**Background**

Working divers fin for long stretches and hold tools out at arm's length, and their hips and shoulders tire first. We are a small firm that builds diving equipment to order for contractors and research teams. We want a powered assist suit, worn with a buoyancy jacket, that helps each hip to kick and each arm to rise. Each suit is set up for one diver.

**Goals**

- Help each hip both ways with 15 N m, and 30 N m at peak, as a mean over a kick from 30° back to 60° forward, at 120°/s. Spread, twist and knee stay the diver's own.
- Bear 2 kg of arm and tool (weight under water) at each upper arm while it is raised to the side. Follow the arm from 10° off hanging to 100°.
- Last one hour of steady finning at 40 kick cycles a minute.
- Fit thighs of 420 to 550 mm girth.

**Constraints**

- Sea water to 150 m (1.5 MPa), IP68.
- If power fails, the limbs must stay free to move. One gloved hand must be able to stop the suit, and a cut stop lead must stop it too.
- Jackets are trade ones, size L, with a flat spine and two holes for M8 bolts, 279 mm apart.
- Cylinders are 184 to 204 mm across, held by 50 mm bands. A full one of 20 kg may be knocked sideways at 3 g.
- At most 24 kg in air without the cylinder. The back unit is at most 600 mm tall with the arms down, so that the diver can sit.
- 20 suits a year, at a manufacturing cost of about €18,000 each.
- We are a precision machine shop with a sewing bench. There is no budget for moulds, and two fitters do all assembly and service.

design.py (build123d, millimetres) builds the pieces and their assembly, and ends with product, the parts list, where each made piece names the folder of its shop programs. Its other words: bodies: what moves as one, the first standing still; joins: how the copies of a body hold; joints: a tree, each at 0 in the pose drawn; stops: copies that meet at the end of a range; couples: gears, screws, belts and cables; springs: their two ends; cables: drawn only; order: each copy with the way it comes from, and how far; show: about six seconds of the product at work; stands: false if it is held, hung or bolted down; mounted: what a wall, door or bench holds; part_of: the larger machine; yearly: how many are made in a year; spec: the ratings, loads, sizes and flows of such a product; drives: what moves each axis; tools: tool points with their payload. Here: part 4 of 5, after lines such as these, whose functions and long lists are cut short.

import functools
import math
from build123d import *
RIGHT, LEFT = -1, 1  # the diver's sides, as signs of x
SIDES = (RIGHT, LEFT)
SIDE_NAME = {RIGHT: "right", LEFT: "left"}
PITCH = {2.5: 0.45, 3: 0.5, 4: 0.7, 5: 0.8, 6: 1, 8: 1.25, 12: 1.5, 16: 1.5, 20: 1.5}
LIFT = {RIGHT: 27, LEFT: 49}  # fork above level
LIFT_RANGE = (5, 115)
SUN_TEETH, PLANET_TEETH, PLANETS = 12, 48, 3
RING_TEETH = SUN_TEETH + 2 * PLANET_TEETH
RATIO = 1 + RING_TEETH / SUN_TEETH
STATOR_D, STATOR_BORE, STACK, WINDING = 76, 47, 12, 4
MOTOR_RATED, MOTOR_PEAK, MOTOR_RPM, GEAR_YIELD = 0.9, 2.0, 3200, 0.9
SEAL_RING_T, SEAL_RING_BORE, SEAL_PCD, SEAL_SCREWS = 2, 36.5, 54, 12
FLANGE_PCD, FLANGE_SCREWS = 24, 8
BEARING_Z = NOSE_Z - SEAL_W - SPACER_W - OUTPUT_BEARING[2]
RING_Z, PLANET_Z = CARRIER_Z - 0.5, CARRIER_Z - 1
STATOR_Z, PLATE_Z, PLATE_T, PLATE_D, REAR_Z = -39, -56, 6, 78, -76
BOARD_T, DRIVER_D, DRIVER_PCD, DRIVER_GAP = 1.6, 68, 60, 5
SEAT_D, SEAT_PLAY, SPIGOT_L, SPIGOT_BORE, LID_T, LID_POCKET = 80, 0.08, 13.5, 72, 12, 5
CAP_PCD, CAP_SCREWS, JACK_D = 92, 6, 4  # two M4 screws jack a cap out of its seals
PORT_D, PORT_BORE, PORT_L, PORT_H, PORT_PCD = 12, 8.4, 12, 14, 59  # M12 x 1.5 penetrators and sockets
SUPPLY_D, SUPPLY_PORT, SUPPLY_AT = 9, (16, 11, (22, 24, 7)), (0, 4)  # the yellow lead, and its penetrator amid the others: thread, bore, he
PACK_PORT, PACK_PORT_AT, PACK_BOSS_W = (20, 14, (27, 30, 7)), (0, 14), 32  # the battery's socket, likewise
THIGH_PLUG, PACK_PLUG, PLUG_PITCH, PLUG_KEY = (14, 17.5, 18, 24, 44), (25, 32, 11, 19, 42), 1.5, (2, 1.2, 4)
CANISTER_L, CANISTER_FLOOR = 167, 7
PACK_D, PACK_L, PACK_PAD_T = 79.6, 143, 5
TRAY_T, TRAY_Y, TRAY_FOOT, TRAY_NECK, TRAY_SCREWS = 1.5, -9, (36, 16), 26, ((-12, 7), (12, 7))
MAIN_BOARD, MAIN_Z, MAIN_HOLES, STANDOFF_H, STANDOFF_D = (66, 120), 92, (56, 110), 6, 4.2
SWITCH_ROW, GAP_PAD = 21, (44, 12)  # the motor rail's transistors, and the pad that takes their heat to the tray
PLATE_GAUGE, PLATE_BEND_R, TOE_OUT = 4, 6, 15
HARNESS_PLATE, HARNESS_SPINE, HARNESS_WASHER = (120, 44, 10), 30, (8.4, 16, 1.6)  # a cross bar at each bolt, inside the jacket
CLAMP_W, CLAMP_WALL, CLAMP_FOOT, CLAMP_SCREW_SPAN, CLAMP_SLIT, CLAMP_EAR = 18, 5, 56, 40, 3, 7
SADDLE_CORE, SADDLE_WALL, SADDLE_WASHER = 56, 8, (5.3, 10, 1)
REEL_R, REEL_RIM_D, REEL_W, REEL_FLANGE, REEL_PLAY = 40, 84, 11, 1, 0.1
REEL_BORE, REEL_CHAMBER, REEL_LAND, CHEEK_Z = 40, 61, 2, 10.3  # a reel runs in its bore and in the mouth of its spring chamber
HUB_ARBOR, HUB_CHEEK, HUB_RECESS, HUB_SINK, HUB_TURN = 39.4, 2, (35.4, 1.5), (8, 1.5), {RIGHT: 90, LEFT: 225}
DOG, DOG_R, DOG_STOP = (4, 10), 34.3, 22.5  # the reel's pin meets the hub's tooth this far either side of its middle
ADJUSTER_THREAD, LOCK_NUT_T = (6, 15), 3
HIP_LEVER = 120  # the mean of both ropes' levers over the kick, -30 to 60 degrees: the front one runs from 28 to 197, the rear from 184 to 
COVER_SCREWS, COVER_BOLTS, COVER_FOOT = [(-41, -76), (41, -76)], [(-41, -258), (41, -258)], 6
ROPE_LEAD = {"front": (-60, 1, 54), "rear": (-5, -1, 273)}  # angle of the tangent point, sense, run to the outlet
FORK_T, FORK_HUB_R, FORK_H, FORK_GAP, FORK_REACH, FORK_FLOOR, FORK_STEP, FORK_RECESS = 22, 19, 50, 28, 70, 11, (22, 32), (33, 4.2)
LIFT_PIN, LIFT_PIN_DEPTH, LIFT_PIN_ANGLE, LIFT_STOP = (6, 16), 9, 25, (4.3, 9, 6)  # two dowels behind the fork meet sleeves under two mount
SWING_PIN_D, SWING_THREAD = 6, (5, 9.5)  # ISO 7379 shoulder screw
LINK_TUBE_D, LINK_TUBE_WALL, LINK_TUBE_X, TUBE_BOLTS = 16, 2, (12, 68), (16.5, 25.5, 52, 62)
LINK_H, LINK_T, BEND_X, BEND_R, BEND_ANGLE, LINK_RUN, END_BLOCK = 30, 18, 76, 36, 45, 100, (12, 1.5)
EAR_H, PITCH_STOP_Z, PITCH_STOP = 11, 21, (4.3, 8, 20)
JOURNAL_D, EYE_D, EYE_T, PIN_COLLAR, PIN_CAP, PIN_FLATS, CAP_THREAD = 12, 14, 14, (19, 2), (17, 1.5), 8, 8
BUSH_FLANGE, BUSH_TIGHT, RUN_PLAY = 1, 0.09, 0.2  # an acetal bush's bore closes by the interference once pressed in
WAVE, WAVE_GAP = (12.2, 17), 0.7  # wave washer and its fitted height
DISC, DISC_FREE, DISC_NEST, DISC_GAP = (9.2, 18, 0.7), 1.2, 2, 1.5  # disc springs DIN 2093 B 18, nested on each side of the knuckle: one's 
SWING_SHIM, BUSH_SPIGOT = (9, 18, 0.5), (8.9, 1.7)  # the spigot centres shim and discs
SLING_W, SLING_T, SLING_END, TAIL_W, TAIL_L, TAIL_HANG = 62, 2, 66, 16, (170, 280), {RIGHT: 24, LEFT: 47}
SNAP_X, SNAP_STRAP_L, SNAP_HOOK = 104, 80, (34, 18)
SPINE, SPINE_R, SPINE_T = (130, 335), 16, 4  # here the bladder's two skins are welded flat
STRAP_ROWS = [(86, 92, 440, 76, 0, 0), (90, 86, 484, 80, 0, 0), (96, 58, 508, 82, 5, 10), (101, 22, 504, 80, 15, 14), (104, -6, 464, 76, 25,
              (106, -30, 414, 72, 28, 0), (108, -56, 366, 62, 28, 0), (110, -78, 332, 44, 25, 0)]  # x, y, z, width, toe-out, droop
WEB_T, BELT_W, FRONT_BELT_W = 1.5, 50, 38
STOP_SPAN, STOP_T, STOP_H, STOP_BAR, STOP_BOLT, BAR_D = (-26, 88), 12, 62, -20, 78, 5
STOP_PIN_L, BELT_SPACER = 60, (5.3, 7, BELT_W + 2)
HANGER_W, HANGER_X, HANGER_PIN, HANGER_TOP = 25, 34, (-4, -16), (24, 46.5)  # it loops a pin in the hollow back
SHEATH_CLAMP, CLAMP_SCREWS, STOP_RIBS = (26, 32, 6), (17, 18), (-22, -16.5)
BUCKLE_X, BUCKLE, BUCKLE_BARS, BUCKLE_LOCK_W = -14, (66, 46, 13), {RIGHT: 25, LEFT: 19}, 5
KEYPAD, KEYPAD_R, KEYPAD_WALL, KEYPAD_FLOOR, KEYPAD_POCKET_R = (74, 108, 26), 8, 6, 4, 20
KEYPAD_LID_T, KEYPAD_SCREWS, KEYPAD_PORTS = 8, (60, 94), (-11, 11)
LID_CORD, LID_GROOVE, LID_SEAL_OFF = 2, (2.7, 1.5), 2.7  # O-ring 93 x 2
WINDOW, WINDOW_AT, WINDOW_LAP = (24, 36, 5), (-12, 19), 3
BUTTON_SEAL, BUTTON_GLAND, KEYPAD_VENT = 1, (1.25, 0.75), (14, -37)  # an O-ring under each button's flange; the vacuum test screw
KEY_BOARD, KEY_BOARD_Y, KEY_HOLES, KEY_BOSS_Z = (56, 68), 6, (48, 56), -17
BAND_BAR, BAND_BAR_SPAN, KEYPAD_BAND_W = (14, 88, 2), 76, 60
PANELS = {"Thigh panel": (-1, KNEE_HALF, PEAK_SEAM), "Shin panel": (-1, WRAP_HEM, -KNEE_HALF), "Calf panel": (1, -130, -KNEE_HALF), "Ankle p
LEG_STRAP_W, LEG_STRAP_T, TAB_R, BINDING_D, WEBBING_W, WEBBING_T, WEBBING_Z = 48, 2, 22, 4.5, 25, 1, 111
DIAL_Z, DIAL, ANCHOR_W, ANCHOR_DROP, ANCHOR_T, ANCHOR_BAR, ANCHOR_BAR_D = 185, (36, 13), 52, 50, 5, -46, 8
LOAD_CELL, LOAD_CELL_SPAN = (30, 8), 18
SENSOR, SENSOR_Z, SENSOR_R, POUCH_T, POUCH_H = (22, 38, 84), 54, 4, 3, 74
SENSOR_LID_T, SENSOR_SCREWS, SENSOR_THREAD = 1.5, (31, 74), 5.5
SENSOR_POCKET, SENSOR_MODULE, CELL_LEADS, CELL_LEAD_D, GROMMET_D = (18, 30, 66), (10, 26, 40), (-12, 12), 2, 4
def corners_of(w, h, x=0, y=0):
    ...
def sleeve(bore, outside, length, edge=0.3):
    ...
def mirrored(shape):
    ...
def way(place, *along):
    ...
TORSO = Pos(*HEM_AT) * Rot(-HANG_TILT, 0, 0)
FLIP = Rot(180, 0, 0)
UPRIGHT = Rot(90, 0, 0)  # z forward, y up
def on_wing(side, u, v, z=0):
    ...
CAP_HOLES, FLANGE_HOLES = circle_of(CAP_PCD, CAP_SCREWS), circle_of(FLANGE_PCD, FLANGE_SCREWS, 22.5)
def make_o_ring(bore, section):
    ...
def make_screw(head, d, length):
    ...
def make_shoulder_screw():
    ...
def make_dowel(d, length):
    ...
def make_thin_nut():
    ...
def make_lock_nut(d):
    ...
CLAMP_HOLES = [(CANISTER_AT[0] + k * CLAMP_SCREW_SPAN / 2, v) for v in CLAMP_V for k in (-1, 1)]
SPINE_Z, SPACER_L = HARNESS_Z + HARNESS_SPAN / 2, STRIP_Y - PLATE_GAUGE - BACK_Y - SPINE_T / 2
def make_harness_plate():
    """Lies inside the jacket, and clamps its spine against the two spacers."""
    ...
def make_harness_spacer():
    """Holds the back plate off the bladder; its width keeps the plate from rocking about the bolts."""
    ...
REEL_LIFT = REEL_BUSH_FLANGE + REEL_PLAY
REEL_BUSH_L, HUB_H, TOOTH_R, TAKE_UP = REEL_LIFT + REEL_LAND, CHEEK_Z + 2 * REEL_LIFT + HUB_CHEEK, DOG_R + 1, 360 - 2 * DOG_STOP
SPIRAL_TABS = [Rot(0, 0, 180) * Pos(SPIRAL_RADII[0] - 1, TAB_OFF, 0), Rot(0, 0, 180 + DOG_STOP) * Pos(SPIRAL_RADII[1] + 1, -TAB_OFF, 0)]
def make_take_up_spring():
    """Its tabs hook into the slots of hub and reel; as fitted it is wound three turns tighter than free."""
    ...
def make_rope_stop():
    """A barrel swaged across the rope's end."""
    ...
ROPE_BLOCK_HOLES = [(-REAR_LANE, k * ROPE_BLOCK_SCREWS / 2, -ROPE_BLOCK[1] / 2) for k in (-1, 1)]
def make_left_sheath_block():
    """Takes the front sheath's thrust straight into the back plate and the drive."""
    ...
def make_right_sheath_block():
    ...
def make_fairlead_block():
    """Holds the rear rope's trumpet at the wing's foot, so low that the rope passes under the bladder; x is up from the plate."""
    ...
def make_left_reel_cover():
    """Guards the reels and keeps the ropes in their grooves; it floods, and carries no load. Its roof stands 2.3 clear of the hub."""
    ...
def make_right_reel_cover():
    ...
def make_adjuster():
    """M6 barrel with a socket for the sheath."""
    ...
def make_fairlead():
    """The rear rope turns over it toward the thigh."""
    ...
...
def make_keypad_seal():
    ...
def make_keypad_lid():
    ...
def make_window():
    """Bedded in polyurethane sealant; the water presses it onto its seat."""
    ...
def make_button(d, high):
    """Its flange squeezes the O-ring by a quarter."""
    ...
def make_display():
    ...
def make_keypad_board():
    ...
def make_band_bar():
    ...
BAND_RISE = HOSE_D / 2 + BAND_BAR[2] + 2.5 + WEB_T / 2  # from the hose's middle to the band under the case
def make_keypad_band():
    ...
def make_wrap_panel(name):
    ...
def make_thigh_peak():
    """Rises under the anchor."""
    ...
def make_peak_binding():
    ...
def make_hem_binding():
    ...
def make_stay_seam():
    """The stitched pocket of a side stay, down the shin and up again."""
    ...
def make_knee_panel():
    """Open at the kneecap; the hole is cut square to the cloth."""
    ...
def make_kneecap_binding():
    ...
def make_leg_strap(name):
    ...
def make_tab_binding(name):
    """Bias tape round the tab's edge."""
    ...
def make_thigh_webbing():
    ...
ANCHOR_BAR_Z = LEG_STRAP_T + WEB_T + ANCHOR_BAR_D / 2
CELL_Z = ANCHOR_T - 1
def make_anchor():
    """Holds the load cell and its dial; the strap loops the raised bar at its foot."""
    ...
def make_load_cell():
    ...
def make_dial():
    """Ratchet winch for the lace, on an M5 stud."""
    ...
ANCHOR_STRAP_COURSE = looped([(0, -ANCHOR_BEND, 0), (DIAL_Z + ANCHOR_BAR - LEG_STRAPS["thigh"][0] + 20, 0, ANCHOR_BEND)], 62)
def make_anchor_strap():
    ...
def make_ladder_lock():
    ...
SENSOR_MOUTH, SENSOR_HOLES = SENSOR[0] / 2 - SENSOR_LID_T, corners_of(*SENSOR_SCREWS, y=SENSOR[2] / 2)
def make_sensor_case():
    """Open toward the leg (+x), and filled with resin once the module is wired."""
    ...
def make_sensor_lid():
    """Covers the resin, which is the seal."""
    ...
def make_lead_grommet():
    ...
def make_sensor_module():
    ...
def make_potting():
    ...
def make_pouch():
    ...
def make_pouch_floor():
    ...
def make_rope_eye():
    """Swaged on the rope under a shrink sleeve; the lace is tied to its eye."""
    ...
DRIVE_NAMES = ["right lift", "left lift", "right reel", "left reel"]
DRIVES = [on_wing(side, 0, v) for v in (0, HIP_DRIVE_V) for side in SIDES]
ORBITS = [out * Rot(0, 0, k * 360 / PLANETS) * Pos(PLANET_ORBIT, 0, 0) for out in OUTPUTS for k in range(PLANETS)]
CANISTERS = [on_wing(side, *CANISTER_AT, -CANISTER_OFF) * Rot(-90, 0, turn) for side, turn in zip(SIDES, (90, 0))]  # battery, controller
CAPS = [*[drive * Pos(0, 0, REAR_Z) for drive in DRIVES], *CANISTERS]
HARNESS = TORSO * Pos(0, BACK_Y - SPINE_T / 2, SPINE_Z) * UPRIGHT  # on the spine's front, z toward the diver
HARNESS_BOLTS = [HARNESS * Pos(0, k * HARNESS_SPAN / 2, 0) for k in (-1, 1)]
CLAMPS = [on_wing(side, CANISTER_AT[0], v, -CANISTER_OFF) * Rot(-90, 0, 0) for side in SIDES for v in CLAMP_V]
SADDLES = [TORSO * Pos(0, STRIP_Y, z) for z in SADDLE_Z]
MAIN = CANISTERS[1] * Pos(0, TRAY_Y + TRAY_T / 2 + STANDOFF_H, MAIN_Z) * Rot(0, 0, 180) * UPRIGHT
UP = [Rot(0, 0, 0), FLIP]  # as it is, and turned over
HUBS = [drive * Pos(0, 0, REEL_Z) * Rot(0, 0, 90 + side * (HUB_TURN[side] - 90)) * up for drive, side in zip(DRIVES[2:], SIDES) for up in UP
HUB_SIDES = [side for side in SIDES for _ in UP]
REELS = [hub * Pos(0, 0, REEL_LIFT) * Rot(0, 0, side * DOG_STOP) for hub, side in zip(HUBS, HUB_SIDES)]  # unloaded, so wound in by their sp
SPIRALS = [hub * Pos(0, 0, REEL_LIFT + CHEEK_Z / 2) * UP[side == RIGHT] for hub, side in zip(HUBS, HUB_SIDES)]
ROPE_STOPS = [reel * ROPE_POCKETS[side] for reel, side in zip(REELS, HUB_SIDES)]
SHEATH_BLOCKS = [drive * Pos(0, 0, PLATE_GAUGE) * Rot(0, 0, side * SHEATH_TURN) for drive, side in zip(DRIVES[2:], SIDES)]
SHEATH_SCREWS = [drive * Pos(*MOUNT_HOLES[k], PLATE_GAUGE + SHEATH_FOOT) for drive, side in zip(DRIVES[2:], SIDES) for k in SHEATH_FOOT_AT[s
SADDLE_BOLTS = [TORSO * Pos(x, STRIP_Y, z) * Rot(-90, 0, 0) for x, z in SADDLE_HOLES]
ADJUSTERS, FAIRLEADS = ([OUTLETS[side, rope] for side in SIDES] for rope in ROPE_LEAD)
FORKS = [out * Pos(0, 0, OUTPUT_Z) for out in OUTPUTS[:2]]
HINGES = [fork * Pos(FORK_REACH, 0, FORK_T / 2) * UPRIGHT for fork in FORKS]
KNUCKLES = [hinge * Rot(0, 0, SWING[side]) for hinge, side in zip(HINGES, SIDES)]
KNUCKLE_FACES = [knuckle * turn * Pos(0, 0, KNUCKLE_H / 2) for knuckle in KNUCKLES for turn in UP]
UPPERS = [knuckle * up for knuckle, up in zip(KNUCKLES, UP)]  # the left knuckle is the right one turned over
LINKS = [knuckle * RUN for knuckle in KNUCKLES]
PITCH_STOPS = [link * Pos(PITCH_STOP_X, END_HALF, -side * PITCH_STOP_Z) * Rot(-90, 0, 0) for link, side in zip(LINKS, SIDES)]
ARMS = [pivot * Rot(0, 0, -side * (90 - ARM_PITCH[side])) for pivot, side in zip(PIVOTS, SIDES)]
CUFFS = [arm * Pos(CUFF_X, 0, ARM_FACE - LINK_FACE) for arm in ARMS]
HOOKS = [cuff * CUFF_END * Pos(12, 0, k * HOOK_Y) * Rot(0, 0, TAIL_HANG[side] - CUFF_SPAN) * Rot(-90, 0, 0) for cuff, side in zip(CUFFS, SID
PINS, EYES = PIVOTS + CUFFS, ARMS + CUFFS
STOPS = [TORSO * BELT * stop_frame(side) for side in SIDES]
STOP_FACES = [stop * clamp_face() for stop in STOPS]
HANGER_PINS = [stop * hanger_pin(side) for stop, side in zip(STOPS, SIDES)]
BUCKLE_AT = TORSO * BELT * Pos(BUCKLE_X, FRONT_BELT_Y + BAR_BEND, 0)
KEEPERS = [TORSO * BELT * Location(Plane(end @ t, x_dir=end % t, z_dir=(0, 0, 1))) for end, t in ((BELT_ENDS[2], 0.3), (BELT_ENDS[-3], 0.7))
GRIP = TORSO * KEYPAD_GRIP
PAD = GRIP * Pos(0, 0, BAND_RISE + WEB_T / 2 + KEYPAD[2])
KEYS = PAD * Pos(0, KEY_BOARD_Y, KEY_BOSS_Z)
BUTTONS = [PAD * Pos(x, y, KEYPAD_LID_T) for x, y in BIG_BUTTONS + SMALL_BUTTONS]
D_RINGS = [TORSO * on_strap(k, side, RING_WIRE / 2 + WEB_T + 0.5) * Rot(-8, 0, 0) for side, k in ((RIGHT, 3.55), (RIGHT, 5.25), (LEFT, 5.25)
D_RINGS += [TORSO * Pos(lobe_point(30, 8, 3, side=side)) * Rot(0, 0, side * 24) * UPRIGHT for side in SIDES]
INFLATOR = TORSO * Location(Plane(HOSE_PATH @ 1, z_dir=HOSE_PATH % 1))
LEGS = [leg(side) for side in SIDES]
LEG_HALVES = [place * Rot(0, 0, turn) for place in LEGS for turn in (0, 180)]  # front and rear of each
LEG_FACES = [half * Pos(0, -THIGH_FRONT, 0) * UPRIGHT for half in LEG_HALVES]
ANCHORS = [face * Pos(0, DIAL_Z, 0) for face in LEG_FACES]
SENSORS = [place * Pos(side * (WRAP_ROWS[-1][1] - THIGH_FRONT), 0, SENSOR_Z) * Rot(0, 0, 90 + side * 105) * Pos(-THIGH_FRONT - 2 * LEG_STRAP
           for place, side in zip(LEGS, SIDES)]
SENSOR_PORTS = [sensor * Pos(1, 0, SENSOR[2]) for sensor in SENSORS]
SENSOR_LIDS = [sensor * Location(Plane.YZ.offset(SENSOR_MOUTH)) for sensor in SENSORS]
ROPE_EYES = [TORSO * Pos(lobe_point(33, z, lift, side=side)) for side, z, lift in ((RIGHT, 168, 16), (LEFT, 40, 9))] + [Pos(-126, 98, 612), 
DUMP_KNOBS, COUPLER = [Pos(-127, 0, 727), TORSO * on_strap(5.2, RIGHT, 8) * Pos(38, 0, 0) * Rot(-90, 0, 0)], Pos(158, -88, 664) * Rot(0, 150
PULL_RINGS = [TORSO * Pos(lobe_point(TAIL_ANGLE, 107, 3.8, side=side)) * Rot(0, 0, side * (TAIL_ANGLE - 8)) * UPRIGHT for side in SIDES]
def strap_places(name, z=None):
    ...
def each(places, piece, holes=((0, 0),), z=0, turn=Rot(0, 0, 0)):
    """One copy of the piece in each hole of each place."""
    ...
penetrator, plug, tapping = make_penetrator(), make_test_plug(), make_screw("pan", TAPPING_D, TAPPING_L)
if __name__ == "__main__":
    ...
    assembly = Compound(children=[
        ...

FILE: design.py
        *each(REELS, make_dowel(*DOG), [(DOG_R, 0)], HUB_H - REEL_LIFT - DOG[1]),  # Reel pin
        *each(SPIRALS, make_take_up_spring()),  # Take-up spring
        *each(HUBS[::2], make_screw("button", 4, 30), FLANGE_HOLES, HUB_H - HUB_RECESS[1] - HUB_SINK[1]),  # Reel screw
        *each(ROPE_STOPS, make_rope_stop()),  # Rope stop
        on_wing(RIGHT, 0, 0) * make_right_reel_cover(),  # Right reel cover-1
        on_wing(LEFT, 0, 0) * make_left_reel_cover(),  # Left reel cover-1
        *each([on_wing(side, u, v) for side in SIDES for u, v in COVER_SCREWS], tapping, turn=FLIP),  # Cover screw
        *each([on_wing(side, u, v) for side in SIDES for u, v in COVER_BOLTS], make_screw("button", 4, 16), z=PLATE_GAUGE + COVER_FOOT),  # Cover bolt
        *each([on_wing(side, u, v) for side in SIDES for u, v in COVER_BOLTS], make_lock_nut(4), turn=FLIP),  # Cover nut
        SHEATH_BLOCKS[0] * make_right_sheath_block(),  # Right sheath block-1
        SHEATH_BLOCKS[1] * make_left_sheath_block(),  # Left sheath block-1
        *each(SHEATH_SCREWS, make_screw("button", 4, 16)),  # Sheath block screw
        *each(ADJUSTERS, make_adjuster(), z=LOCK_NUT_T),  # Adjuster
        *each(ADJUSTERS, make_thin_nut()),  # Adjuster nut
        *each(FAIRLEADS, make_fairlead_block()),  # Fairlead block
        *each([outlet * Pos(*hole) * Rot(0, -90, 0) for outlet in FAIRLEADS for hole in ROPE_BLOCK_HOLES], make_screw("button", 4, 10), z=PLATE_GAUGE),  # Fairlead screw
        *each(FAIRLEADS, make_fairlead()),  # Fairlead
        *each(CLAMPS, make_canister_clamp()),  # Canister clamp
        *each([on_wing(side, u, v) for side in SIDES for u, v in CLAMP_HOLES], tapping, z=PLATE_GAUGE),  # Foot screw
        *each(CLAMPS, make_screw("socket", 4, 25), [(CLAMP_SLIT / 2 + CLAMP_EAR, CLAMP_SCREW_Y)], turn=Rot(0, 90, 0)),  # Clamp screw
        *each(CLAMPS, make_lock_nut(4), [(-CLAMP_SLIT / 2 - CLAMP_EAR, CLAMP_SCREW_Y)], turn=Rot(0, -90, 0)),  # Clamp nut
        *each(CANISTERS, make_canister()),  # Canister
        CANISTERS[0] * Pos(0, 0, SPIGOT_L) * make_battery(),  # Battery-1
        CANISTERS[0] * Pos(0, 0, CANISTER_L - CANISTER_FLOOR - PACK_PAD_T) * make_battery_pad(),  # Battery pad-1
        CANISTERS[1] * make_board_tray(),  # Board tray-1
        CANISTERS[1] * Pos(*SUPPLY_AT) * make_tray_grommet(),  # Tray grommet-1
        *each(CANISTERS[1:], make_screw("socket", 3, 6), TRAY_SCREWS, TRAY_T),  # Tray screw
        *each([MAIN], sleeve(3, STANDOFF_D, STANDOFF_H + TRAY_T, 0.05), corners_of(*MAIN_HOLES), -STANDOFF_H - TRAY_T),  # Standoff
        MAIN * Pos(0, SWITCH_ROW + 2, 0) * make_gap_pad(),  # Gap pad-1
        MAIN * make_main_board(),  # Main board-1
        *each([MAIN], make_screw("socket", 3, 6), corners_of(*MAIN_HOLES), BOARD_T),  # Main board screw
        *each(SADDLES, make_tank_saddle()),  # Tank saddle
        *each(SADDLE_BOLTS, make_screw("button", 5, 25), z=-PLATE_GAUGE, turn=FLIP),  # Saddle screw
        *each(SADDLE_BOLTS, sleeve(*SADDLE_WASHER, 0.05), z=SADDLE_WALL),  # Saddle washer
        *each(SADDLE_BOLTS, make_lock_nut(5), z=SADDLE_WALL + SADDLE_WASHER[2]),  # Saddle nut
        *each(SADDLES, make_tank_band()),  # Tank band
        TORSO * make_vest_back(),  # Vest back-1
        HARNESS * make_harness_plate(),  # Harness plate-1
        *each(HARNESS_BOLTS, make_harness_spacer(), z=-SPINE_T - SPACER_L),  # Harness spacer
        *each(HARNESS_BOLTS, make_screw("button", 8, 90), z=HARNESS_PLATE[2]),  # Harness bolt
        *each(HARNESS_BOLTS, sleeve(*HARNESS_WASHER, 0.05), z=-SPINE_T - SPACER_L - PLATE_GAUGE, turn=FLIP),  # Harness washer
        *each(HARNESS_BOLTS, make_lock_nut(8), z=-SPINE_T - SPACER_L - PLATE_GAUGE - HARNESS_WASHER[2], turn=FLIP),  # Harness nut
        HARNESS * Pos(0, 0, HARNESS_PLATE[2]) * make_back_pad(),  # Back pad-1
        TORSO * make_right_lobe(),  # Right lobe-1
        TORSO * make_left_lobe(),  # Left lobe-1
        TORSO * make_right_shoulder_strap(),  # Right shoulder strap-1
        TORSO * make_left_shoulder_strap(),  # Left shoulder strap-1
        TORSO * make_strap_binding(RIGHT, 1),  # Right inner binding-1
        TORSO * make_strap_binding(RIGHT, -1),  # Right outer binding-1
        TORSO * make_strap_binding(LEFT, -1),  # Left inner binding-1
        TORSO * make_strap_binding(LEFT, 1),  # Left outer binding-1
        *each([TORSO * on_strap(k, side) for side in SIDES for k in (4.15, 4.95)], make_strap_piping()),  # Strap piping
        *each(D_RINGS, make_d_ring()),  # D-ring
        *each(D_RINGS, make_ring_keeper()),  # Ring keeper
        *each([TORSO * on_strap(len(STRAP_ROWS) - 1, side, -4) for side in SIDES], make_strap_buckle()),  # Strap buckle
        TORSO * mirrored(make_left_lower_strap()),  # Right lower strap-1
        TORSO * make_left_lower_strap(),  # Left lower strap-1
        TORSO * mirrored(make_left_strap_tail()),  # Right strap tail-1
        TORSO * make_left_strap_tail(),  # Left strap tail-1
        *each(PULL_RINGS, make_pull_ring()),  # Pull ring
        TORSO * make_waist_end(RIGHT),  # Right waist strap-1
        TORSO * make_waist_end(LEFT),  # Left waist strap-1
        TORSO * mirrored(make_lobe_line("Pocket piping")),  # Right pocket piping-1
        TORSO * make_lobe_line("Pocket piping"),  # Left pocket piping-1
        TORSO * mirrored(make_lobe_line("Upper piping")),  # Right upper piping-1
        TORSO * make_lobe_line("Upper piping"),  # Left upper piping-1
        TORSO * mirrored(make_lobe_line("Pocket seam")),  # Right pocket seam-1
        TORSO * make_lobe_line("Pocket seam"),  # Left pocket seam-1
        TORSO * make_inflator_hose(),  # Inflator hose-1
        TORSO * ELBOW * make_hose_elbow(),  # Hose elbow-1
        INFLATOR * make_inflator(),  # Inflator-1
        TORSO * on_strap(3.45, LEFT, 1) * UPRIGHT * make_hose_retainer(),  # Hose retainer-1
        *each(DUMP_KNOBS, make_dump_knob()),  # Dump knob
        COUPLER * make_lead_coupler(),  # Lead coupler-1
        *each(FORKS, make_fork()),  # Fork
        *each(FORKS, make_screw("socket", 4, 25), FLANGE_HOLES, FORK_T - FORK_RECESS[1]),  # Fork screw
        *each(FORKS, make_dowel(*LIFT_PIN), LIFT_PINS, LIFT_PIN_DEPTH - LIFT_PIN[1]),  # Fork pin
        *each(KNUCKLES, make_knuckle()),  # Knuckle
        *each(KNUCKLE_FACES, make_swing_bush()),  # Swing bush
        *each(KNUCKLE_FACES, sleeve(*SWING_SHIM, 0.05), z=BUSH_FLANGE),  # Swing shim
        *each([face * Pos(0, 0, k * DISC[2]) for face in KNUCKLE_FACES for k in range(DISC_NEST)], make_disc_spring(), z=BUSH_FLANGE + SWING_SHIM[2]),  # Disc spring
        *each([hinge * up for hinge, up in zip(HINGES, UP)], make_shoulder_screw(), z=FORK_H / 2),  # Swing bolt
        *each([hinge * up for hinge, up in zip(HINGES, UP)], make_lock_nut(5), z=-FORK_H / 2, turn=FLIP),  # Swing nut
        *each(KNUCKLES, make_link_tube(), turn=Rot(0, 90, 0)),  # Link tube
        LINKS[0] * make_curved_link(RIGHT),  # Right curved link-1
        LINKS[1] * make_curved_link(LEFT),  # Left curved link-1
        *each(UPPERS, make_screw("socket", 4, 30), [(x, 0) for x in TUBE_BOLTS[:2]], KNUCKLE_H / 2),  # Knuckle bolt
        *each(UPPERS, make_screw("socket", 4, 40), [(x, 0) for x in TUBE_BOLTS[2:]], LINK_H / 2),  # Tube bolt
        *each([upper * Pos(x, 0, -h / 2) for upper in UPPERS for x, h in zip(TUBE_BOLTS, (KNUCKLE_H, KNUCKLE_H, LINK_H, LINK_H))], make_lock_nut(4), turn=FLIP),  # Tube nut
        *each(PITCH_STOPS, sleeve(*PITCH_STOP)),  # Pitch stop
        *each(PITCH_STOPS, make_screw("socket", 4, 30), z=PITCH_STOP[2]),  # Pitch stop screw
        *each(ARMS, make_arm_link()),  # Arm link

        *each(EYES, make_pivot_bush()),  # Pivot bush
        *each(PINS, make_pivot_pin()),  # Pivot pin
        *each(PINS, sleeve(*WAVE, WAVE_GAP, 0.05), z=EYE_T),  # Wave washer
        *each(PINS, make_pin_cap(), z=PIN_END),  # Pin cap
        *each(PINS, make_screw("button", 4, 8), z=PIN_END + PIN_CAP[1]),  # Pin screw
        *each(PINS, make_index_washer(), z=LINK_BACK),  # Index washer
        *each(PINS, make_lock_nut(6), z=NUT_Z, turn=FLIP),  # Pivot nut
        *each(CUFFS, make_cuff_shell()),  # Cuff shell
        *each(CUFFS, make_cuff_pad(), turn=CUFF_AXIS),  # Cuff pad
        *each(CUFFS, make_cuff_sling(), turn=CUFF_AXIS),  # Cuff sling
        *each(HOOKS, make_split_ring()),  # Split ring
        *each(HOOKS, make_release_buckle()),  # Release buckle
        *each(HOOKS, make_pull_tab()),  # Pull tab
        *each(HOOKS[1::2], make_cuff_tail(TAIL_L[0]), [(TAIL_BAR_X, 0)], turn=UPRIGHT),  # Short tail
        *each(HOOKS[::2], make_cuff_tail(TAIL_L[1]), [(TAIL_BAR_X, 0)], turn=UPRIGHT),  # Long tail
        *each(CUFFS, make_cuff_tail(SNAP_STRAP_L), turn=SNAP_AT * Rot(0, 180, 0)),  # Hook strap
        *each(CUFFS, make_snap_hook(), turn=SNAP_AT),  # Snap hook
        TORSO * BELT * make_rear_belt(),  # Rear belt-1
        STOPS[0] * make_right_belt_stop(),  # Right belt stop-1
        STOPS[1] * make_left_belt_stop(),  # Left belt stop-1
        *[stop * Pos(side * STOP_BOLT, BAR_Y, STOP_H / 2) * bolt for bolt in [make_screw("socket", 5, 70)] for stop, side in zip(STOPS, SIDES)],  # Belt bolt
        *[stop * Pos(side * STOP_BOLT, BAR_Y, -STOP_H / 2) * FLIP * nut for nut in [make_lock_nut(5)] for stop, side in zip(STOPS, SIDES)],  # Belt nut
        *each([stop * Pos(side * STOP_BOLT, BAR_Y, -BELT_SPACER[2] / 2) for stop, side in zip(STOPS, SIDES)], sleeve(*BELT_SPACER, 0.1)),  # Belt spacer
        *each([stop * Pos(side * STOP_BAR, BAR_Y, -STOP_H / 2) for stop, side in zip(STOPS, SIDES)], make_stop_pin()),  # Stop pin
        *each(HANGER_PINS, make_stop_pin()),  # Hanger pin
        *each([stop * Pos(side * HANGER_X, 0, 0) * Location(Plane.YZ) for stop, side in zip(STOPS, SIDES)], make_hanger_strap()),  # Hanger strap
        *each(STOP_FACES, make_rope_guide(), turn=GUIDE_AT),  # Rope guide
        *each(STOP_FACES, make_sheath_ferrule(), turn=Rot(-90, 0, 0)),  # Sheath ferrule
        *each(STOP_FACES, make_sheath_clamp()),  # Sheath clamp
        *each(STOP_FACES, make_screw("pan", 2.9, 16), corners_of(*CLAMP_SCREWS), SHEATH_CLAMP[2]),  # Sheath screw
        BUCKLE_AT * Pos(-BUCKLE_BARS[RIGHT] - FRONT_BELT_SPAN[RIGHT] / 2, 0, 0) * make_front_belt(RIGHT),  # Right front belt-1
        BUCKLE_AT * Pos(BUCKLE_BARS[LEFT] + FRONT_BELT_SPAN[LEFT] / 2, 0, 0) * make_front_belt(LEFT),  # Left front belt-1
        BUCKLE_AT * make_belt_buckle(),  # Belt buckle-1
        *each(KEEPERS, make_belt_keeper()),  # Belt keeper
        PAD * make_keypad_case(),  # Keypad case-1
        KEYS * make_keypad_board(),  # Keypad board-1
        *each([KEYS], make_screw("socket", 2.5, 6), corners_of(*KEY_HOLES), BOARD_T),  # Keypad board screw
        PAD * Pos(0, 0, -LID_GROOVE[1] / 2) * make_keypad_seal(),  # Keypad seal-1
        PAD * make_keypad_lid(),  # Keypad lid-1
        *each([PAD], make_screw("button", 3, 14), KEYPAD_HOLES, KEYPAD_LID_T),  # Keypad screw
        PAD * Pos(*WINDOW_AT, KEYPAD_LID_T - WINDOW[2]) * make_window(),  # Window-1
        PAD * Pos(*WINDOW_AT, 0) * make_display(),  # Display-1
        *each(BUTTONS[:3], make_button(12, 9)),  # Stop switch
        *each(BUTTONS[3:], make_button(8, 3)),  # Small button
        *each(BUTTONS[:3], make_o_ring(12, BUTTON_SEAL), z=-BUTTON_GLAND[1] / 2),  # Large button seal
        *each(BUTTONS[3:], make_o_ring(8, BUTTON_SEAL), z=-BUTTON_GLAND[1] / 2),  # Small button seal
        PAD * Pos(*KEYPAD_VENT, -KEYPAD[2]) * FLIP * make_screw("button", 5, 8),  # Test screw-1
        GRIP * UPRIGHT * make_keypad_band(),  # Keypad band-1
        GRIP * Pos(0, 0, BAND_RISE - WEB_T / 2 - BAND_BAR[2]) * make_band_bar(),  # Band bar-1
        *each([GRIP], make_screw("button", 3, 8), BAND_HOLES, BAND_RISE - WEB_T / 2 - BAND_BAR[2], FLIP),  # Band screw
        *each(LEG_HALVES, make_thigh_peak()),  # Thigh peak
        *each(LEG_HALVES, make_wrap_panel("Thigh panel")),  # Thigh panel
        *each(LEGS, make_knee_panel()),  # Knee panel
        *each(LEGS, make_wrap_panel("Shin panel")),  # Shin panel
        *each(LEGS, make_wrap_panel("Calf panel")),  # Calf panel
        *each(LEGS, make_wrap_panel("Ankle panel")),  # Ankle panel
        *each(LEG_HALVES, make_peak_binding()),  # Peak binding
        *each(LEG_HALVES, make_hem_binding()),  # Hem binding
        *each(LEGS, mirrored(make_stay_seam())),  # Right stay seam
        *each(LEGS, make_stay_seam()),  # Left stay seam
        *each(LEGS, make_kneecap_binding()),  # Kneecap binding
        *each(strap_places("thigh"), make_leg_strap("thigh")),  # Thigh strap
        *each(strap_places("calf"), make_leg_strap("calf")),  # Calf strap
        *each(strap_places("ankle"), make_leg_strap("ankle")),  # Ankle strap
        *each(strap_places("thigh"), make_tab_binding("thigh")),  # Thigh binding
        *each(strap_places("calf"), make_tab_binding("calf")),  # Calf binding
        *each(strap_places("ankle"), make_tab_binding("ankle")),  # Ankle binding
        *each(strap_places("thigh", WEBBING_Z), make_thigh_webbing()),  # Thigh webbing
        *each(ANCHORS, make_anchor()),  # Anchor
        *each(ANCHORS, make_load_cell(), z=CELL_Z),  # Load cell
        *each(ANCHORS, make_screw("button", 3, 6), [(0, k * LOAD_CELL_SPAN / 2) for k in (-1, 1)], 1.8, FLIP),  # Cell screw
        *each(ANCHORS, make_dial(), z=CELL_Z + LOAD_CELL[1]),  # Dial
        *each(ANCHORS, make_anchor_strap(), [(0, ANCHOR_BAR - ANCHOR_STRAP_COURSE[2][0][0])], ANCHOR_BAR_Z, Rot(0, 0, 90) * UPRIGHT),  # Anchor strap
        *each(LEG_FACES, make_ladder_lock(), [(0, WEBBING_Z - 1)], LEG_STRAP_T + 2 * WEB_T + 0.1),  # Ladder lock
        *each(SENSORS, make_sensor_case()),  # Sensor case
        *each(SENSORS, make_sensor_module()),  # Sensor module
        *each(SENSOR_PORTS, make_lead_grommet(), [(0, y) for y in CELL_LEADS]),  # Lead grommet
        *each(SENSORS, make_potting()),  # Potting
        *each(SENSOR_LIDS, make_sensor_lid()),  # Sensor lid
        *each(SENSOR_LIDS, make_screw("button", 3, 6), SENSOR_HOLES, SENSOR_LID_T),  # Sensor screw
        *each(SENSORS, make_pouch(), z=POUCH_H / 2),  # Pouch
        *each(SENSORS, make_pouch_floor(), z=-POUCH_T),  # Pouch floor
        *each(ROPE_EYES, make_rope_eye()),  # Rope eye
    ])


BLACK, SILVER, STEEL = "#24252a anodised aluminium", "anodised aluminium", "stainless steel"
CLOTH, NEOPRENE, WEBBING, RED, NYLON = "#1b1b20 fabric", "#121214 fabric", "#2a2a30 fabric", "#d8202c fabric", "#2b2c32 plastic"
ALUMINIUM, GEAR_STEEL = "aluminium 6061-T6", "alloy steel 42CrMo4"
VEST = "buoyancy compensator jacket, size L, with hose, rings and a spine with two holes 279 apart"  # the kind that is sold to be bolted between two plates
MOTOR = f"frameless brushless motor {STATOR_D} x {STACK}, 48 V, {MOTOR_RATED} N m, {MOTOR_RPM} rpm, 300 W"
RELEASE = "quick-release buckle with pull tab, for 16 mm webbing"


def made(material, finish, *names, **words):
    return {name: {"folder": name.lower().replace(" ", "_"), "material": material, "finish": finish, **words} for name in names}


def bought(what, *names, **words):
    return {name: {"bought": what, **words} for name in names}


def thread(male, d, start, end, pitch=None):
    return {"male": male, "d": d, "pitch": pitch or PITCH[d], "from": list(start), "to": list(end)}


def sleeve_thread(male, plug):
    return thread(male, plug[0], (0, 0, plug[2]), (0, 0, plug[3]), PLUG_PITCH)


def both_sides(*names):
    return [f"{side} {name}" for name in names for side in ("Right", "Left")]


PIECES = {
    **made("aluminium 5052-H32", BLACK, "Back plate"),
    **made("aluminium 5052-H32", "aluminium", "Board tray"),
    **made("aluminium 5052-H32", SILVER, "Sensor lid"),
    **made(ALUMINIUM, BLACK, "Harness plate", "Drive housing", "End cap", "Battery cap", "Control cap", "Reel", "Reel hub", *both_sides("sheath block"), "Fairlead block", "Fork", "Knuckle", *both_sides("curved link"), "Arm link", "Keypad case", "Keypad lid"),
    **made(ALUMINIUM, SILVER, "Canister", "Sensor case"),
    **made(ALUMINIUM, "#55565c anodised aluminium", "Link tube"),
    **made(ALUMINIUM, "aluminium", "Seal spacer", "Bearing plate"),
    **made(GEAR_STEEL, "steel", "Ring gear", "Planet", "Planet pin", "Sun shaft"),
    **made("stainless steel 316", STEEL, "Output shaft", "Pivot pin", "Pin cap", "Band bar", "Seal ring"),
    **made("brass C360", "brass", "Index washer"),
    **made("acetal (POM)", "black plastic", "Swing bush", "Inner reel bush", "Outer reel bush"),
    **made("PA12", NYLON, *both_sides("reel cover", "belt stop"), "Canister clamp", "Tank saddle", "Harness spacer", "Cuff shell", "Sheath clamp", "Anchor"),
    **made("FR4", "green", "Driver board", "Main board", "Keypad board"),
    **made("acrylic", "clear", "Window"),
    **made("foam", NEOPRENE, "Battery pad", "Cuff pad"),
    # Wraps, pouches and slings are nylon-faced neoprene, and the leg straps and tails hook-and-loop tape
    **made("fabric", NEOPRENE, *PANELS, "Thigh peak", "Knee panel", "Pouch", "Pouch floor", "Cuff sling"),
    **made("fabric", WEBBING, "Thigh strap", "Calf strap", "Ankle strap", "Thigh webbing", "Anchor strap", "Rear belt", *both_sides("front belt"), "Hanger strap", "Short tail", "Long tail", "Hook strap", "Keypad band"),
    **bought(MOTOR, "Stator", finish="copper", material="steel", grams=245),
    **bought(MOTOR, "Rotor", finish="blackened steel", material="steel", grams=75),
    **bought("BEARING 626", "Planet bearing outer", "Planet bearing inner"),
    **bought("BEARING 695", "Pilot bearing outer", "Pilot bearing inner"),
    **bought("BEARING 688", "Rotor bearing outer", "Rotor bearing inner"),
    **bought("double-row angular contact ball bearing 3807, 35 x 47 x 10", "Output bearing outer", "Output bearing inner", finish="steel", material="steel", grams=20),
    **bought("spiral retaining ring without lugs, 1.5 x 3.25, for a DIN 471 35 groove", "Circlip", finish="blackened steel", material="spring steel", grams=4, flexible=True),
    **bought("high-pressure rotary shaft seal 35 x 47 x 7, FKM with PTFE lip and grit excluder, 2 MPa", "Shaft seal", finish="black rubber", material="rubber FKM", grams=8),
    **bought("ORING 76x2.5", "Cap seal", material="rubber NBR"),
    **bought("O-ring 93 x 2, NBR", "Keypad seal", finish="black rubber", material="rubber NBR", grams=1.2),
    **bought("rubber grommet with bend relief, for a 2 mm lead in a 4 mm hole", "Lead grommet", finish="black rubber", material="rubber EPDM", grams=0.3),
    **bought("rubber push-in grommet for a 9 mm lead in a 13 mm hole", "Tray grommet", finish="black rubber", material="rubber EPDM", grams=0.6),
    **bought("shim ring 6 x 9 x 1", "Planet shim", finish="steel", material="steel", grams=0.3),
    **bought("MAGNET 6x2.5", "Encoder magnet"),
    **bought("nylon snap bush for a 9 mm hole", "Lead bush", finish="black plastic", material="PA6", grams=0.2),
    **bought("nylon spacer 2.7 x 5 x 5", "Board spacer", finish="white plastic", material="PA6", grams=0.1),
    **bought("potted cable penetrator M12 x 1.5 with face seal, 300 m", "Penetrator", finish=STEEL, material="stainless steel 316", grams=15, threads=[thread(True, 12, (0, 0, 0), (0, 0, -PORT_L))]),
    **bought("vacuum test and relief plug M12 x 1.5 with face seal", "Test plug", finish=STEEL, material="stainless steel 316", grams=15, threads=[thread(True, 12, (0, 0, 0), (0, 0, -PORT_L))]),
    **bought("compression gland penetrator M12 x 1.5 with face seal, and an insert for its lead of 3 to 6 mm, 300 m", "Lead gland", finish=STEEL, material="stainless steel 316", grams=15,
             threads=[thread(True, 12, (0, 0, 0), (0, 0, -PORT_L))]),
    **bought("potted cable penetrator M16 x 1.5 with face seal, for a 9 mm lead, 300 m", "Supply penetrator", finish=STEEL, material="stainless steel 316", grams=28,
             threads=[thread(True, SUPPLY_PORT[0], (0, 0, 0), (0, 0, -PORT_L))]),
    **bought("keyed wet-mate battery socket M20 x 1.5 with face seal and 6 mm2 tails, 2 x 50 A and 2 signal contacts, 300 m", "Battery socket", finish=STEEL, material="stainless steel 316", grams=75,
             threads=[thread(True, PACK_PORT[0], (0, 0, 0), (0, 0, -PORT_L)), sleeve_thread(True, PACK_PLUG)]),
    **bought("keyed wet-mate battery plug with locking sleeve, 2 x 50 A, moulded on a lead of 2 x 4 and 2 x 0.25 mm2, 300 m", "Battery plug", finish="black plastic", material="acetal (POM)", grams=40,
             threads=[sleeve_thread(False, PACK_PLUG)]),
    **bought("keyed wet-mate bulkhead socket M12 x 1.5 with face seal and tails, 4 x 3 A, 300 m", "Bulkhead socket", finish=STEEL, material="stainless steel 316", grams=26,
             threads=[thread(True, 12, (0, 0, 0), (0, 0, -PORT_L)), sleeve_thread(True, THIGH_PLUG)]),
    **bought("keyed wet-mate plug with locking sleeve, 4 x 3 A, moulded on its lead, 300 m", "Lead plug", finish="black plastic", material="acetal (POM)", grams=12, threads=[sleeve_thread(False, THIGH_PLUG)]),
    **bought("sealing screw M5 x 8 with O-ring under its head, A4", "Test screw", finish=STEEL, material="stainless steel 316", grams=2, threads=[thread(True, 5, (0, 0, 0), (0, 0, -8))]),
    **bought("ORING 12x1", "Large button seal", material="rubber NBR"),
    **bought("ORING 8x1", "Small button seal", material="rubber NBR"),
    **bought("self-adhesive thermal gap pad 44 x 12 x 6, 3 W/m K", "Gap pad", finish="#8890a0 rubber", material="silicone", grams=8),
    **bought("flanged bush 12 x 14 x 15, bronze-backed PTFE, ISO 3547", "Pivot bush", finish="bronze", material="bronze", grams=6),
    **bought("ISO2338 6x16", "Fork pin", finish=STEEL),
    **bought("ISO2338 4x10", "Reel pin", finish=STEEL),
    **bought("spacer sleeve 4.3 x 9 x 6, stainless", "Lift stop", finish=STEEL, material="stainless steel 316", grams=2.3),
    **bought("spacer sleeve 4.3 x 8 x 20, black anodised", "Pitch stop", finish=BLACK, material=ALUMINIUM, grams=2),
    **bought("shim washer 9 x 18 x 0.5, stainless", "Swing shim", finish=STEEL, material="stainless steel 316", grams=0.8),
    **bought("flat spiral spring 6 x 0.5, stainless, 4 turns free, 200 N mm at 7 turns and 260 at 7.9", "Take-up spring", finish=STEEL, material="stainless spring steel 301", grams=27, flexible=True),
    **bought("end ferrule 8 x 14 for 5 mm sheath", "Sheath ferrule", finish=STEEL, material="stainless steel 316", grams=3.5),
    **bought("barrel adjuster M6 for 5 mm sheath", "Adjuster", finish=STEEL, material="stainless steel 316", grams=7, threads=[thread(True, ADJUSTER_THREAD[0], (0, 0, 0), (0, 0, -ADJUSTER_THREAD[1]))]),
    **bought("alumina trumpet wire guide, bore 2.8, R20, shank 12 x 12, polished", "Fairlead", finish="#303036 ceramic", material="ceramic", grams=14),
    **bought("alumina trumpet wire guide, bore 2.8, R20, 14 outside, polished", "Rope guide", finish="#303036 ceramic", material="ceramic", grams=6),
    **bought("spacer tube 5.3 x 7 x 52, stainless", "Belt spacer", finish=STEEL, material="stainless steel 316", grams=7),
    **bought("grooved pin ISO 8740 5 x 60, A4", "Stop pin", "Hanger pin", finish=STEEL, material="stainless steel 316", grams=9),
    **bought("swaged barrel stop for 2 mm rope", "Rope stop", finish=STEEL, material="stainless steel 316", grams=0.7),
    **bought("shoulder screw ISO 7379 6 x 50, M5, A4", "Swing bolt", finish=STEEL, material="stainless steel 316", grams=15,
             threads=[thread(True, SWING_THREAD[0], (0, 0, -FORK_H), (0, 0, -FORK_H - SWING_THREAD[1]))]),
    **bought("lithium-ion battery pack 12S2P 18650, 43.2 V 5.6 Ah 45 A, with fuse, thermistor and high-side protection board, whose interlock input feeds 12 V through 10 k and wants 4 to 8 V", "Battery", finish="blue plastic", material="PVC", grams=1180),
    **bought("wave spring washer 12.2 x 17 x 0.3, stainless, 1.1 free, 60 N at 0.7", "Wave washer", finish=STEEL, material="stainless spring steel 301", grams=0.3, flexible=True),
    **bought("disc spring washer DIN 2093 B 18, stainless, 1.2 free, 540 N at 0.8", "Disc spring", finish=STEEL, material="stainless spring steel 301", grams=1, flexible=True),
    **bought("STANDOFF M3x7.5", "Standoff"),
    # All screws are A4 stainless. Those without a lock nut are set in thread locker, which also keeps the sea from between steel and aluminium
    **bought("ISO7380 M3x8", "Seal screw", "Band screw", finish=STEEL),
    **bought("ISO7380 M3x6", "Cell screw", "Sensor screw", finish=STEEL),
    **bought("ISO7380 M3x14", "Keypad screw", finish=STEEL),
    **bought("ISO7380 M4x8", "Pin screw", finish=STEEL),
    **bought("ISO7380 M4x10", "Mount screw", "Fairlead screw", finish=STEEL),
    **bought("ISO7380 M4x16", "Cover bolt", "Lift stop screw", "Sheath block screw", finish=STEEL),
    **bought("ISO7380 M4x30", "Reel screw", finish=STEEL),
    **bought("ISO7380 M5x25", "Saddle screw", finish=STEEL),
    **bought("ISO7380 M8x90", "Harness bolt", finish=STEEL),
    **bought("ISO4762 M2.5x6", "Keypad board screw", finish=STEEL),
    **bought("ISO4762 M2.5x12", "Driver screw", finish=STEEL),
    **bought("ISO4762 M3x6", "Tray screw", "Main board screw", finish=STEEL),
    **bought("ISO4762 M3x18", "Cap screw", finish=STEEL),
    **bought("ISO4762 M4x25", "Fork screw", "Clamp screw", finish=STEEL),
    **bought("ISO4762 M4x30", "Knuckle bolt", "Pitch stop screw", finish=STEEL),
    **bought("ISO4762 M4x40", "Tube bolt", finish=STEEL),
    **bought("ISO4762 M5x70", "Belt bolt", finish=STEEL),
    **bought("TAPPING 3.5x13", "Cover screw", "Foot screw", finish=STEEL),
    **bought("TAPPING 2.9x16", "Sheath screw", finish=STEEL),
    **bought("ISO7089 M5", "Saddle washer", finish=STEEL),
    **bought("ISO7089 M8", "Harness washer", finish=STEEL),
    **bought("ISO10511 M4", "Clamp nut", "Cover nut", "Tube nut", finish=STEEL),
    **bought("ISO7040 M5", "Swing nut", "Belt nut", "Saddle nut", finish=STEEL),
    **bought("ISO7040 M6", "Pivot nut", finish=STEEL),
    **bought("ISO7040 M8", "Harness nut", finish=STEEL),
    **bought("ISO4035 M6", "Adjuster nut", finish=STEEL),
    # The jacket is one unit; its bladder, valves and their passages aren't drawn
    **bought(VEST, "Vest back", finish=CLOTH, material="fabric", grams=1050),
    **bought(VEST, *both_sides("lobe"), finish=CLOTH, material="fabric", grams=560),
    **bought(VEST, *both_sides("shoulder strap"), finish=CLOTH, material="fabric", grams=130),
    **bought(VEST, *both_sides("inner binding", "outer binding", "lower strap", "strap tail", "waist strap", "pocket seam"), "Ring keeper", "Hose retainer", finish=WEBBING, material="fabric", grams=6),
    **bought(VEST, *both_sides("pocket piping", "upper piping"), "Strap piping", finish=RED, material="fabric", grams=2),
    **bought(VEST, "D-ring", finish=STEEL, material="stainless steel 316", grams=22),
    **bought(VEST, "Strap buckle", finish=NYLON, material="acetal (POM)", grams=28),
    **bought(VEST, "Pull ring", finish=NYLON, material="acetal (POM)", grams=2),
    **bought(VEST, "Inflator hose", finish="#26262b rubber", material="rubber EPDM", grams=110),
    **bought(VEST, "Hose elbow", "Inflator", finish=NYLON, material="acetal (POM)", grams=70),
    **bought("quilted back pad for a harness plate, 130 x 335, with self-adhesive hook-and-loop tape", "Back pad", finish=CLOTH, material="foam", grams=70),
    **bought("pull knob for a dump valve cord", "Dump knob", finish=NYLON, material="acetal (POM)", grams=4),
    **bought("tank band, 50 mm webbing with cam buckle", "Tank band", finish=WEBBING, material="fabric", grams=120),
    **bought("keyed wet-mate in-line coupler, 4 x 3 A", "Lead coupler", finish=STEEL, material="stainless steel 316", grams=50),
    **bought("side-release buckle with one ladder lock, for 38 mm webbing", "Belt buckle", finish=NYLON, material="acetal (POM)", grams=30),
    **bought("elastic keeper for 50 mm webbing", "Belt keeper", finish="#3a3b42 fabric", material="fabric", grams=3),
    **bought("ladder lock for 25 mm webbing", "Ladder lock", finish=NYLON, material="acetal (POM)", grams=3),
    **bought("snap hook for 16 mm webbing", "Snap hook", finish=NYLON, material="acetal (POM)", grams=3),
    **bought("split ring 24 x 1.6", "Split ring", finish=STEEL, material="stainless steel 316", grams=1.2),
    **bought(RELEASE, "Release buckle", finish=NYLON, material="acetal (POM)", grams=3),
    **bought(RELEASE, "Pull tab", finish=RED, material="fabric", grams=0.3),
    **bought("binding tape, by the metre", "Thigh binding", "Calf binding", "Ankle binding", finish=RED, material="fabric", grams=1),
    **bought("binding tape, by the metre, black", "Kneecap binding", "Peak binding", "Hem binding", finish=WEBBING, material="fabric", grams=2),
    **bought("seam cord, by the metre, black", *both_sides("stay seam"), finish=NEOPRENE, material="fabric", grams=0.6),
    **bought("sealed shear load cell 1 kN, 5 V bridge", "Load cell", finish=STEEL, material="stainless steel 316", grams=32,
             threads=[thread(False, 5, (0, 0, LOAD_CELL[1]), (0, 0, 1)), *[thread(False, 3, (0, k * LOAD_CELL_SPAN / 2, 0), (0, k * LOAD_CELL_SPAN / 2, 5.5)) for k in (-1, 1)]]),
    **bought("ratchet lace dial 36 mm on an M5 stud, 1 kN, pull to release", "Dial", finish="#34363f plastic", material="PC", grams=14, threads=[thread(True, 5, (0, 0, 0), (0, 0, -5.5))]),
    **bought("inertial sensor module 5 V 0.3 W, CAN, with two bridge inputs", "Sensor module", finish="green plastic", material="FR4", grams=8),
    **bought("polyurethane potting resin", "Potting", finish="black plastic", material="resin", grams=32),
    **bought("OLED display module 1.3 inch, I2C, 3.3 V 0.1 W", "Display", finish="#201848 plastic", material="glass", grams=6),
    **bought("latching magnetic stop switch M12 with sealing flange, 300 m, normally closed through a 3.3 ohm resistor, 24 V 0.2 A", "Stop switch", finish=STEEL, material="stainless steel 316", grams=12, threads=[thread(True, 12, (0, 0, 0), (0, 0, -KEYPAD_LID_T - 4), 1)]),
    **bought("piezo push button M8 with sealing flange, 300 m, 24 V 0.2 A", "Small button", finish=STEEL, material="stainless steel 316", grams=5, threads=[thread(True, 8, (0, 0, 0), (0, 0, -KEYPAD_LID_T - 4), 1)]),
    **bought("swaged rope eye for 2 mm rope", "Rope eye", finish="#303036 plastic", material="stainless steel 316", grams=6),
}


def copies(name, unit=0, count=1):
    """The copies of a piece that belong to one unit, of units that have so many each."""
    return [f"{name}-{unit * count + k + 1}" for k in range(count)]


def of(unit, *names):
    return [copy for name in names for copy in copies(name, unit)]


def xyz(vector):
    return [round(v, 4) for v in vector]


def hinge(name, on, place, sense=1, span=None, pose=0, **words):
    limits = {"range": [round(end - pose, 1) for end in span]} if span else {}
    return {"name": name, "type": "hinge", "on": on, "moves": name, "at": xyz(place.position), "axis": xyz(way(place, 0, 0, sense)), **limits, **words}


VEST_PARTS = [f"{name}-{k + 1}" for name, piece in PIECES.items() if piece.get("bought") == VEST
              for k in range({"D-ring": 5, "Ring keeper": 5, "Strap piping": 4, "Strap buckle": 2, "Pull ring": 2}.get(name, 1))]
SHANK = ("Shin panel", "Calf panel", "Ankle panel", "Calf strap", "Ankle strap", "Calf binding", "Ankle binding", *both_sides("stay seam"))
THIGH = ("Knee panel", "Kneecap binding", "Thigh strap", "Thigh binding", "Thigh webbing", "Sensor case", "Sensor lid", "Sensor module", "Potting", "Pouch", "Pouch floor")
FIRST_PAD_PORT = len(DRIVES)
bodies, joins, joints, stops, couples, drives, springs, order = {"torso": []}, [], [], [], [], [], [], []
JOINT_RATED, JOINT_PEAK, SHEATH_YIELD = MOTOR_RATED * RATIO * GEAR_YIELD, MOTOR_PEAK * RATIO * GEAR_YIELD, 0.7  # the PTFE-lined sheath turns through 350 degrees, at a friction of 0.06


def join(kind, *pairs):
    joins.extend([a, b, kind] for a, b in pairs)


def put(what, place=None, along=(0, 0, 1), travel=30):
    return {"put": what, **({"from": xyz(way(place, *along)), "travel": travel} if place else {})}


def laid(what, how):
    return {"put": what, "in_place": how}


def group(name, *steps):
    order.append({"group": name, "steps": list(steps)})
    return ["@" + name]


DOWN = (0, 0, -1)


def close_cap(k, place, cap):
    """Steps that shut a housing with its cap."""
    return [put(cap, place, DOWN, 180 if k == 5 else 30), put(copies("Cap screw", k, CAP_SCREWS), place, DOWN, 25)]


def cap_group(k, name, ports, *inside):
    place = CAPS[k]
    return group(f"cap {k + 1}", put([name]), *[laid([ring], "opened") for ring in copies("Cap seal", k, 2)], put(ports, place, DOWN, 15), put(copies("Test plug", k), place, DOWN, 15), *inside)


drive_groups = []

for d, (name, place) in enumerate(zip(DRIVE_NAMES, DRIVES)):
    side, c = SIDES[d % 2], lambda piece: f"{piece}-{d + 1}"
    planets = range(d * PLANETS, (d + 1) * PLANETS)
    if d < 2:
        load = of(d, "Fork", "Swing bolt", "Swing nut") + copies("Fork screw", d, FLANGE_SCREWS) + copies("Fork pin", d, 2)
    else:
        load = [copy for piece in ("Reel hub", "Inner reel bush", "Outer reel bush", "Take-up spring") for copy in copies(piece, d - 2, 2)] + copies("Reel screw", d - 2, FLANGE_SCREWS)
    bodies[name] = of(d, "Output shaft", "Output bearing inner", "Circlip", "Pilot bearing outer") + [copy for k in planets for copy in of(k, "Planet pin", "Planet shim", "Planet bearing inner")] + load
    bodies[f"{name} rotor"] = of(d, "Sun shaft", "Rotor", "Encoder magnet", "Pilot bearing inner", "Rotor bearing inner")
    sense = side if d < 2 else -side  # up, or hauling the front rope
    joints.append(hinge(name, "torso", place * Pos(0, 0, BEARING_Z), sense, LIFT_RANGE if d < 2 else None, LIFT[side]))
    joints.append(hinge(f"{name} rotor", "torso", place * Pos(0, 0, PLATE_Z), sense))
    couples.append({"follows": f"{name} rotor", "drive": name, "ratio": RATIO, "between": [c("Sun shaft"), f"Planet-{planets[0] + 1}"], "planet": True})
    planet_groups = []
    for k in planets:
        planet = f"{name} planet {k % PLANETS + 1}"
        bodies[planet] = of(k, "Planet", "Planet bearing outer")
        joints.append(hinge(planet, name, ORBITS[k] * Pos(0, 0, PLANET_Z - 3), sense))
        couples.append({"follows": planet, "drive": name, "ratio": -RING_TEETH / PLANET_TEETH, "between": [f"Planet-{k + 1}", c("Ring gear")], "planet": True})
        join("press", of(k, "Planet bearing outer", "Planet"), of(k, "Planet bearing inner", "Planet pin"), (f"Planet pin-{k + 1}", c("Output shaft")))
        planet_groups.append(group(planet, put(of(k, "Planet")), put(of(k, "Planet bearing outer", "Planet bearing inner"), place, travel=10), put(of(k, "Planet pin"), place, DOWN, 20),
                                   put(of(k, "Planet shim"), place, travel=10)))
    join("press", *[of(d, *pair) for pair in (("Ring gear", "Drive housing"), ("Bearing plate", "Drive housing"), ("Shaft seal", "Drive housing"), ("Output bearing inner", "Output shaft"),
                                              ("Pilot bearing outer", "Output shaft"), ("Rotor bearing inner", "Sun shaft"), ("Output bearing outer", "Drive housing"))])
    join("glue", of(d, "Stator", "Drive housing"), of(d, "Rotor", "Sun shaft"), of(d, "Encoder magnet", "Sun shaft"), of(d, "Rotor bearing outer", "Bearing plate"))
    join("snap", of(d, "Circlip", "Output shaft"), of(d, "Lead bush", "Bearing plate"))
    carrier = group(f"{name} carrier", put([c("Output shaft")]), put(of(d, "Pilot bearing outer", "Pilot bearing inner"), place, DOWN, 10), *[put(g, place, DOWN, 20) for g in planet_groups])
    motor = group(f"{name} motor", put([c("Sun shaft")]), put([c("Rotor")], place, travel=40), put(of(d, "Rotor bearing outer", "Rotor bearing inner"), place, DOWN, 10),
                  put([c("Encoder magnet")], place, DOWN, 10))
    plate = group(f"{name} plate", put([c("Bearing plate")]), put([c("Lead bush")], place, DOWN, 10))
    cap = cap_group(d, c("End cap"), [c("Penetrator")])
    drive_groups.append(group(
        f"{name} drive", put([c("Drive housing")]), put([c("Ring gear")], place, DOWN, 60), put(carrier, place, DOWN, 100),
        put(of(d, "Output bearing outer", "Output bearing inner"), place, travel=35), *[put([c(piece)], place, travel=25) for piece in ("Circlip", "Seal spacer", "Shaft seal", "Seal ring")],
        put(copies("Seal screw", d, SEAL_SCREWS), place, travel=15), put([c("Stator")], place, DOWN, 50), put(motor, place, DOWN, 70), put(plate, place, DOWN, 30),
        put(copies("Board spacer", d, 3), place, DOWN, 20), put([c("Driver board")], place, DOWN, 20), put(copies("Driver screw", d, 3), place, DOWN, 25), *close_cap(d, place, cap)))
    motor_pair = of(d, "Stator", "Rotor")
    if d < 2:
        drives.append({"joint": name, "by": motor_pair, "rated": JOINT_RATED, "peak": JOINT_PEAK, "speed": 180})
        pairs = list(zip(copies("Fork pin", d, 2), copies("Lift stop", d, 2)[::-side]))[::side]
        stops += [{"joint": name, "at": end - LIFT[side], "between": list(pair)} for end, pair in zip(LIFT_RANGE, pairs)]
    else:
        pull = HIP_LEVER / REEL_R
        couples.append({"follows": name, "drive": f"{SIDE_NAME[side]} hip.turn", "ratio": pull, "cable": True})  # the reel pulls the thigh, by a lever that changes with the angle
        drives.append({"joint": f"{SIDE_NAME[side]} hip.turn", "by": motor_pair, "rated": round(JOINT_RATED * pull * SHEATH_YIELD), "peak": round(JOINT_PEAK * pull * SHEATH_YIELD),
                       "speed": MOTOR_RPM * 6 / RATIO / pull})

reel_groups = []
for k, side in enumerate(HUB_SIDES):
    hub, name = f"{SIDE_NAME[side]} reel", f"{SIDE_NAME[side]} {list(ROPE_LEAD)[k % 2]} take-up"
    bodies[name] = of(k, "Reel", "Reel pin", "Rope stop")
    joints.append(hinge(name, hub, REELS[k] * Pos(0, 0, CHEEK_Z / 2), side, (0, TAKE_UP)))
    stops += [{"joint": name, "at": end, "between": of(k, "Reel pin", "Reel hub")} for end in (0, TAKE_UP)]
    springs.append({"copy": f"Take-up spring-{k + 1}", "from": [hub, xyz((SPIRALS[k] * SPIRAL_TABS[0]).position)], "to": [name, xyz((SPIRALS[k] * SPIRAL_TABS[1]).position)]})
    join("press", of(k, "Reel pin", "Reel"), of(k, "Inner reel bush", "Reel hub"), of(k, "Outer reel bush", "Reel hub"))
    half_hub = group(f"{name} hub", put(of(k, "Reel hub")), put(of(k, "Outer reel bush"), HUBS[k], DOWN, 15))
    # The spring is wound up by the hub before the pin goes in
    reel_groups.append(group(name, put(of(k, "Reel")), *[put(what, HUBS[k], travel=15) for what in (of(k, "Rope stop"), of(k, "Take-up spring"), half_hub)],
                             put(of(k, "Inner reel bush"), HUBS[k], DOWN, 10), put(of(k, "Reel pin"), HUBS[k], travel=15)))

arm_groups, leg_groups = [], []
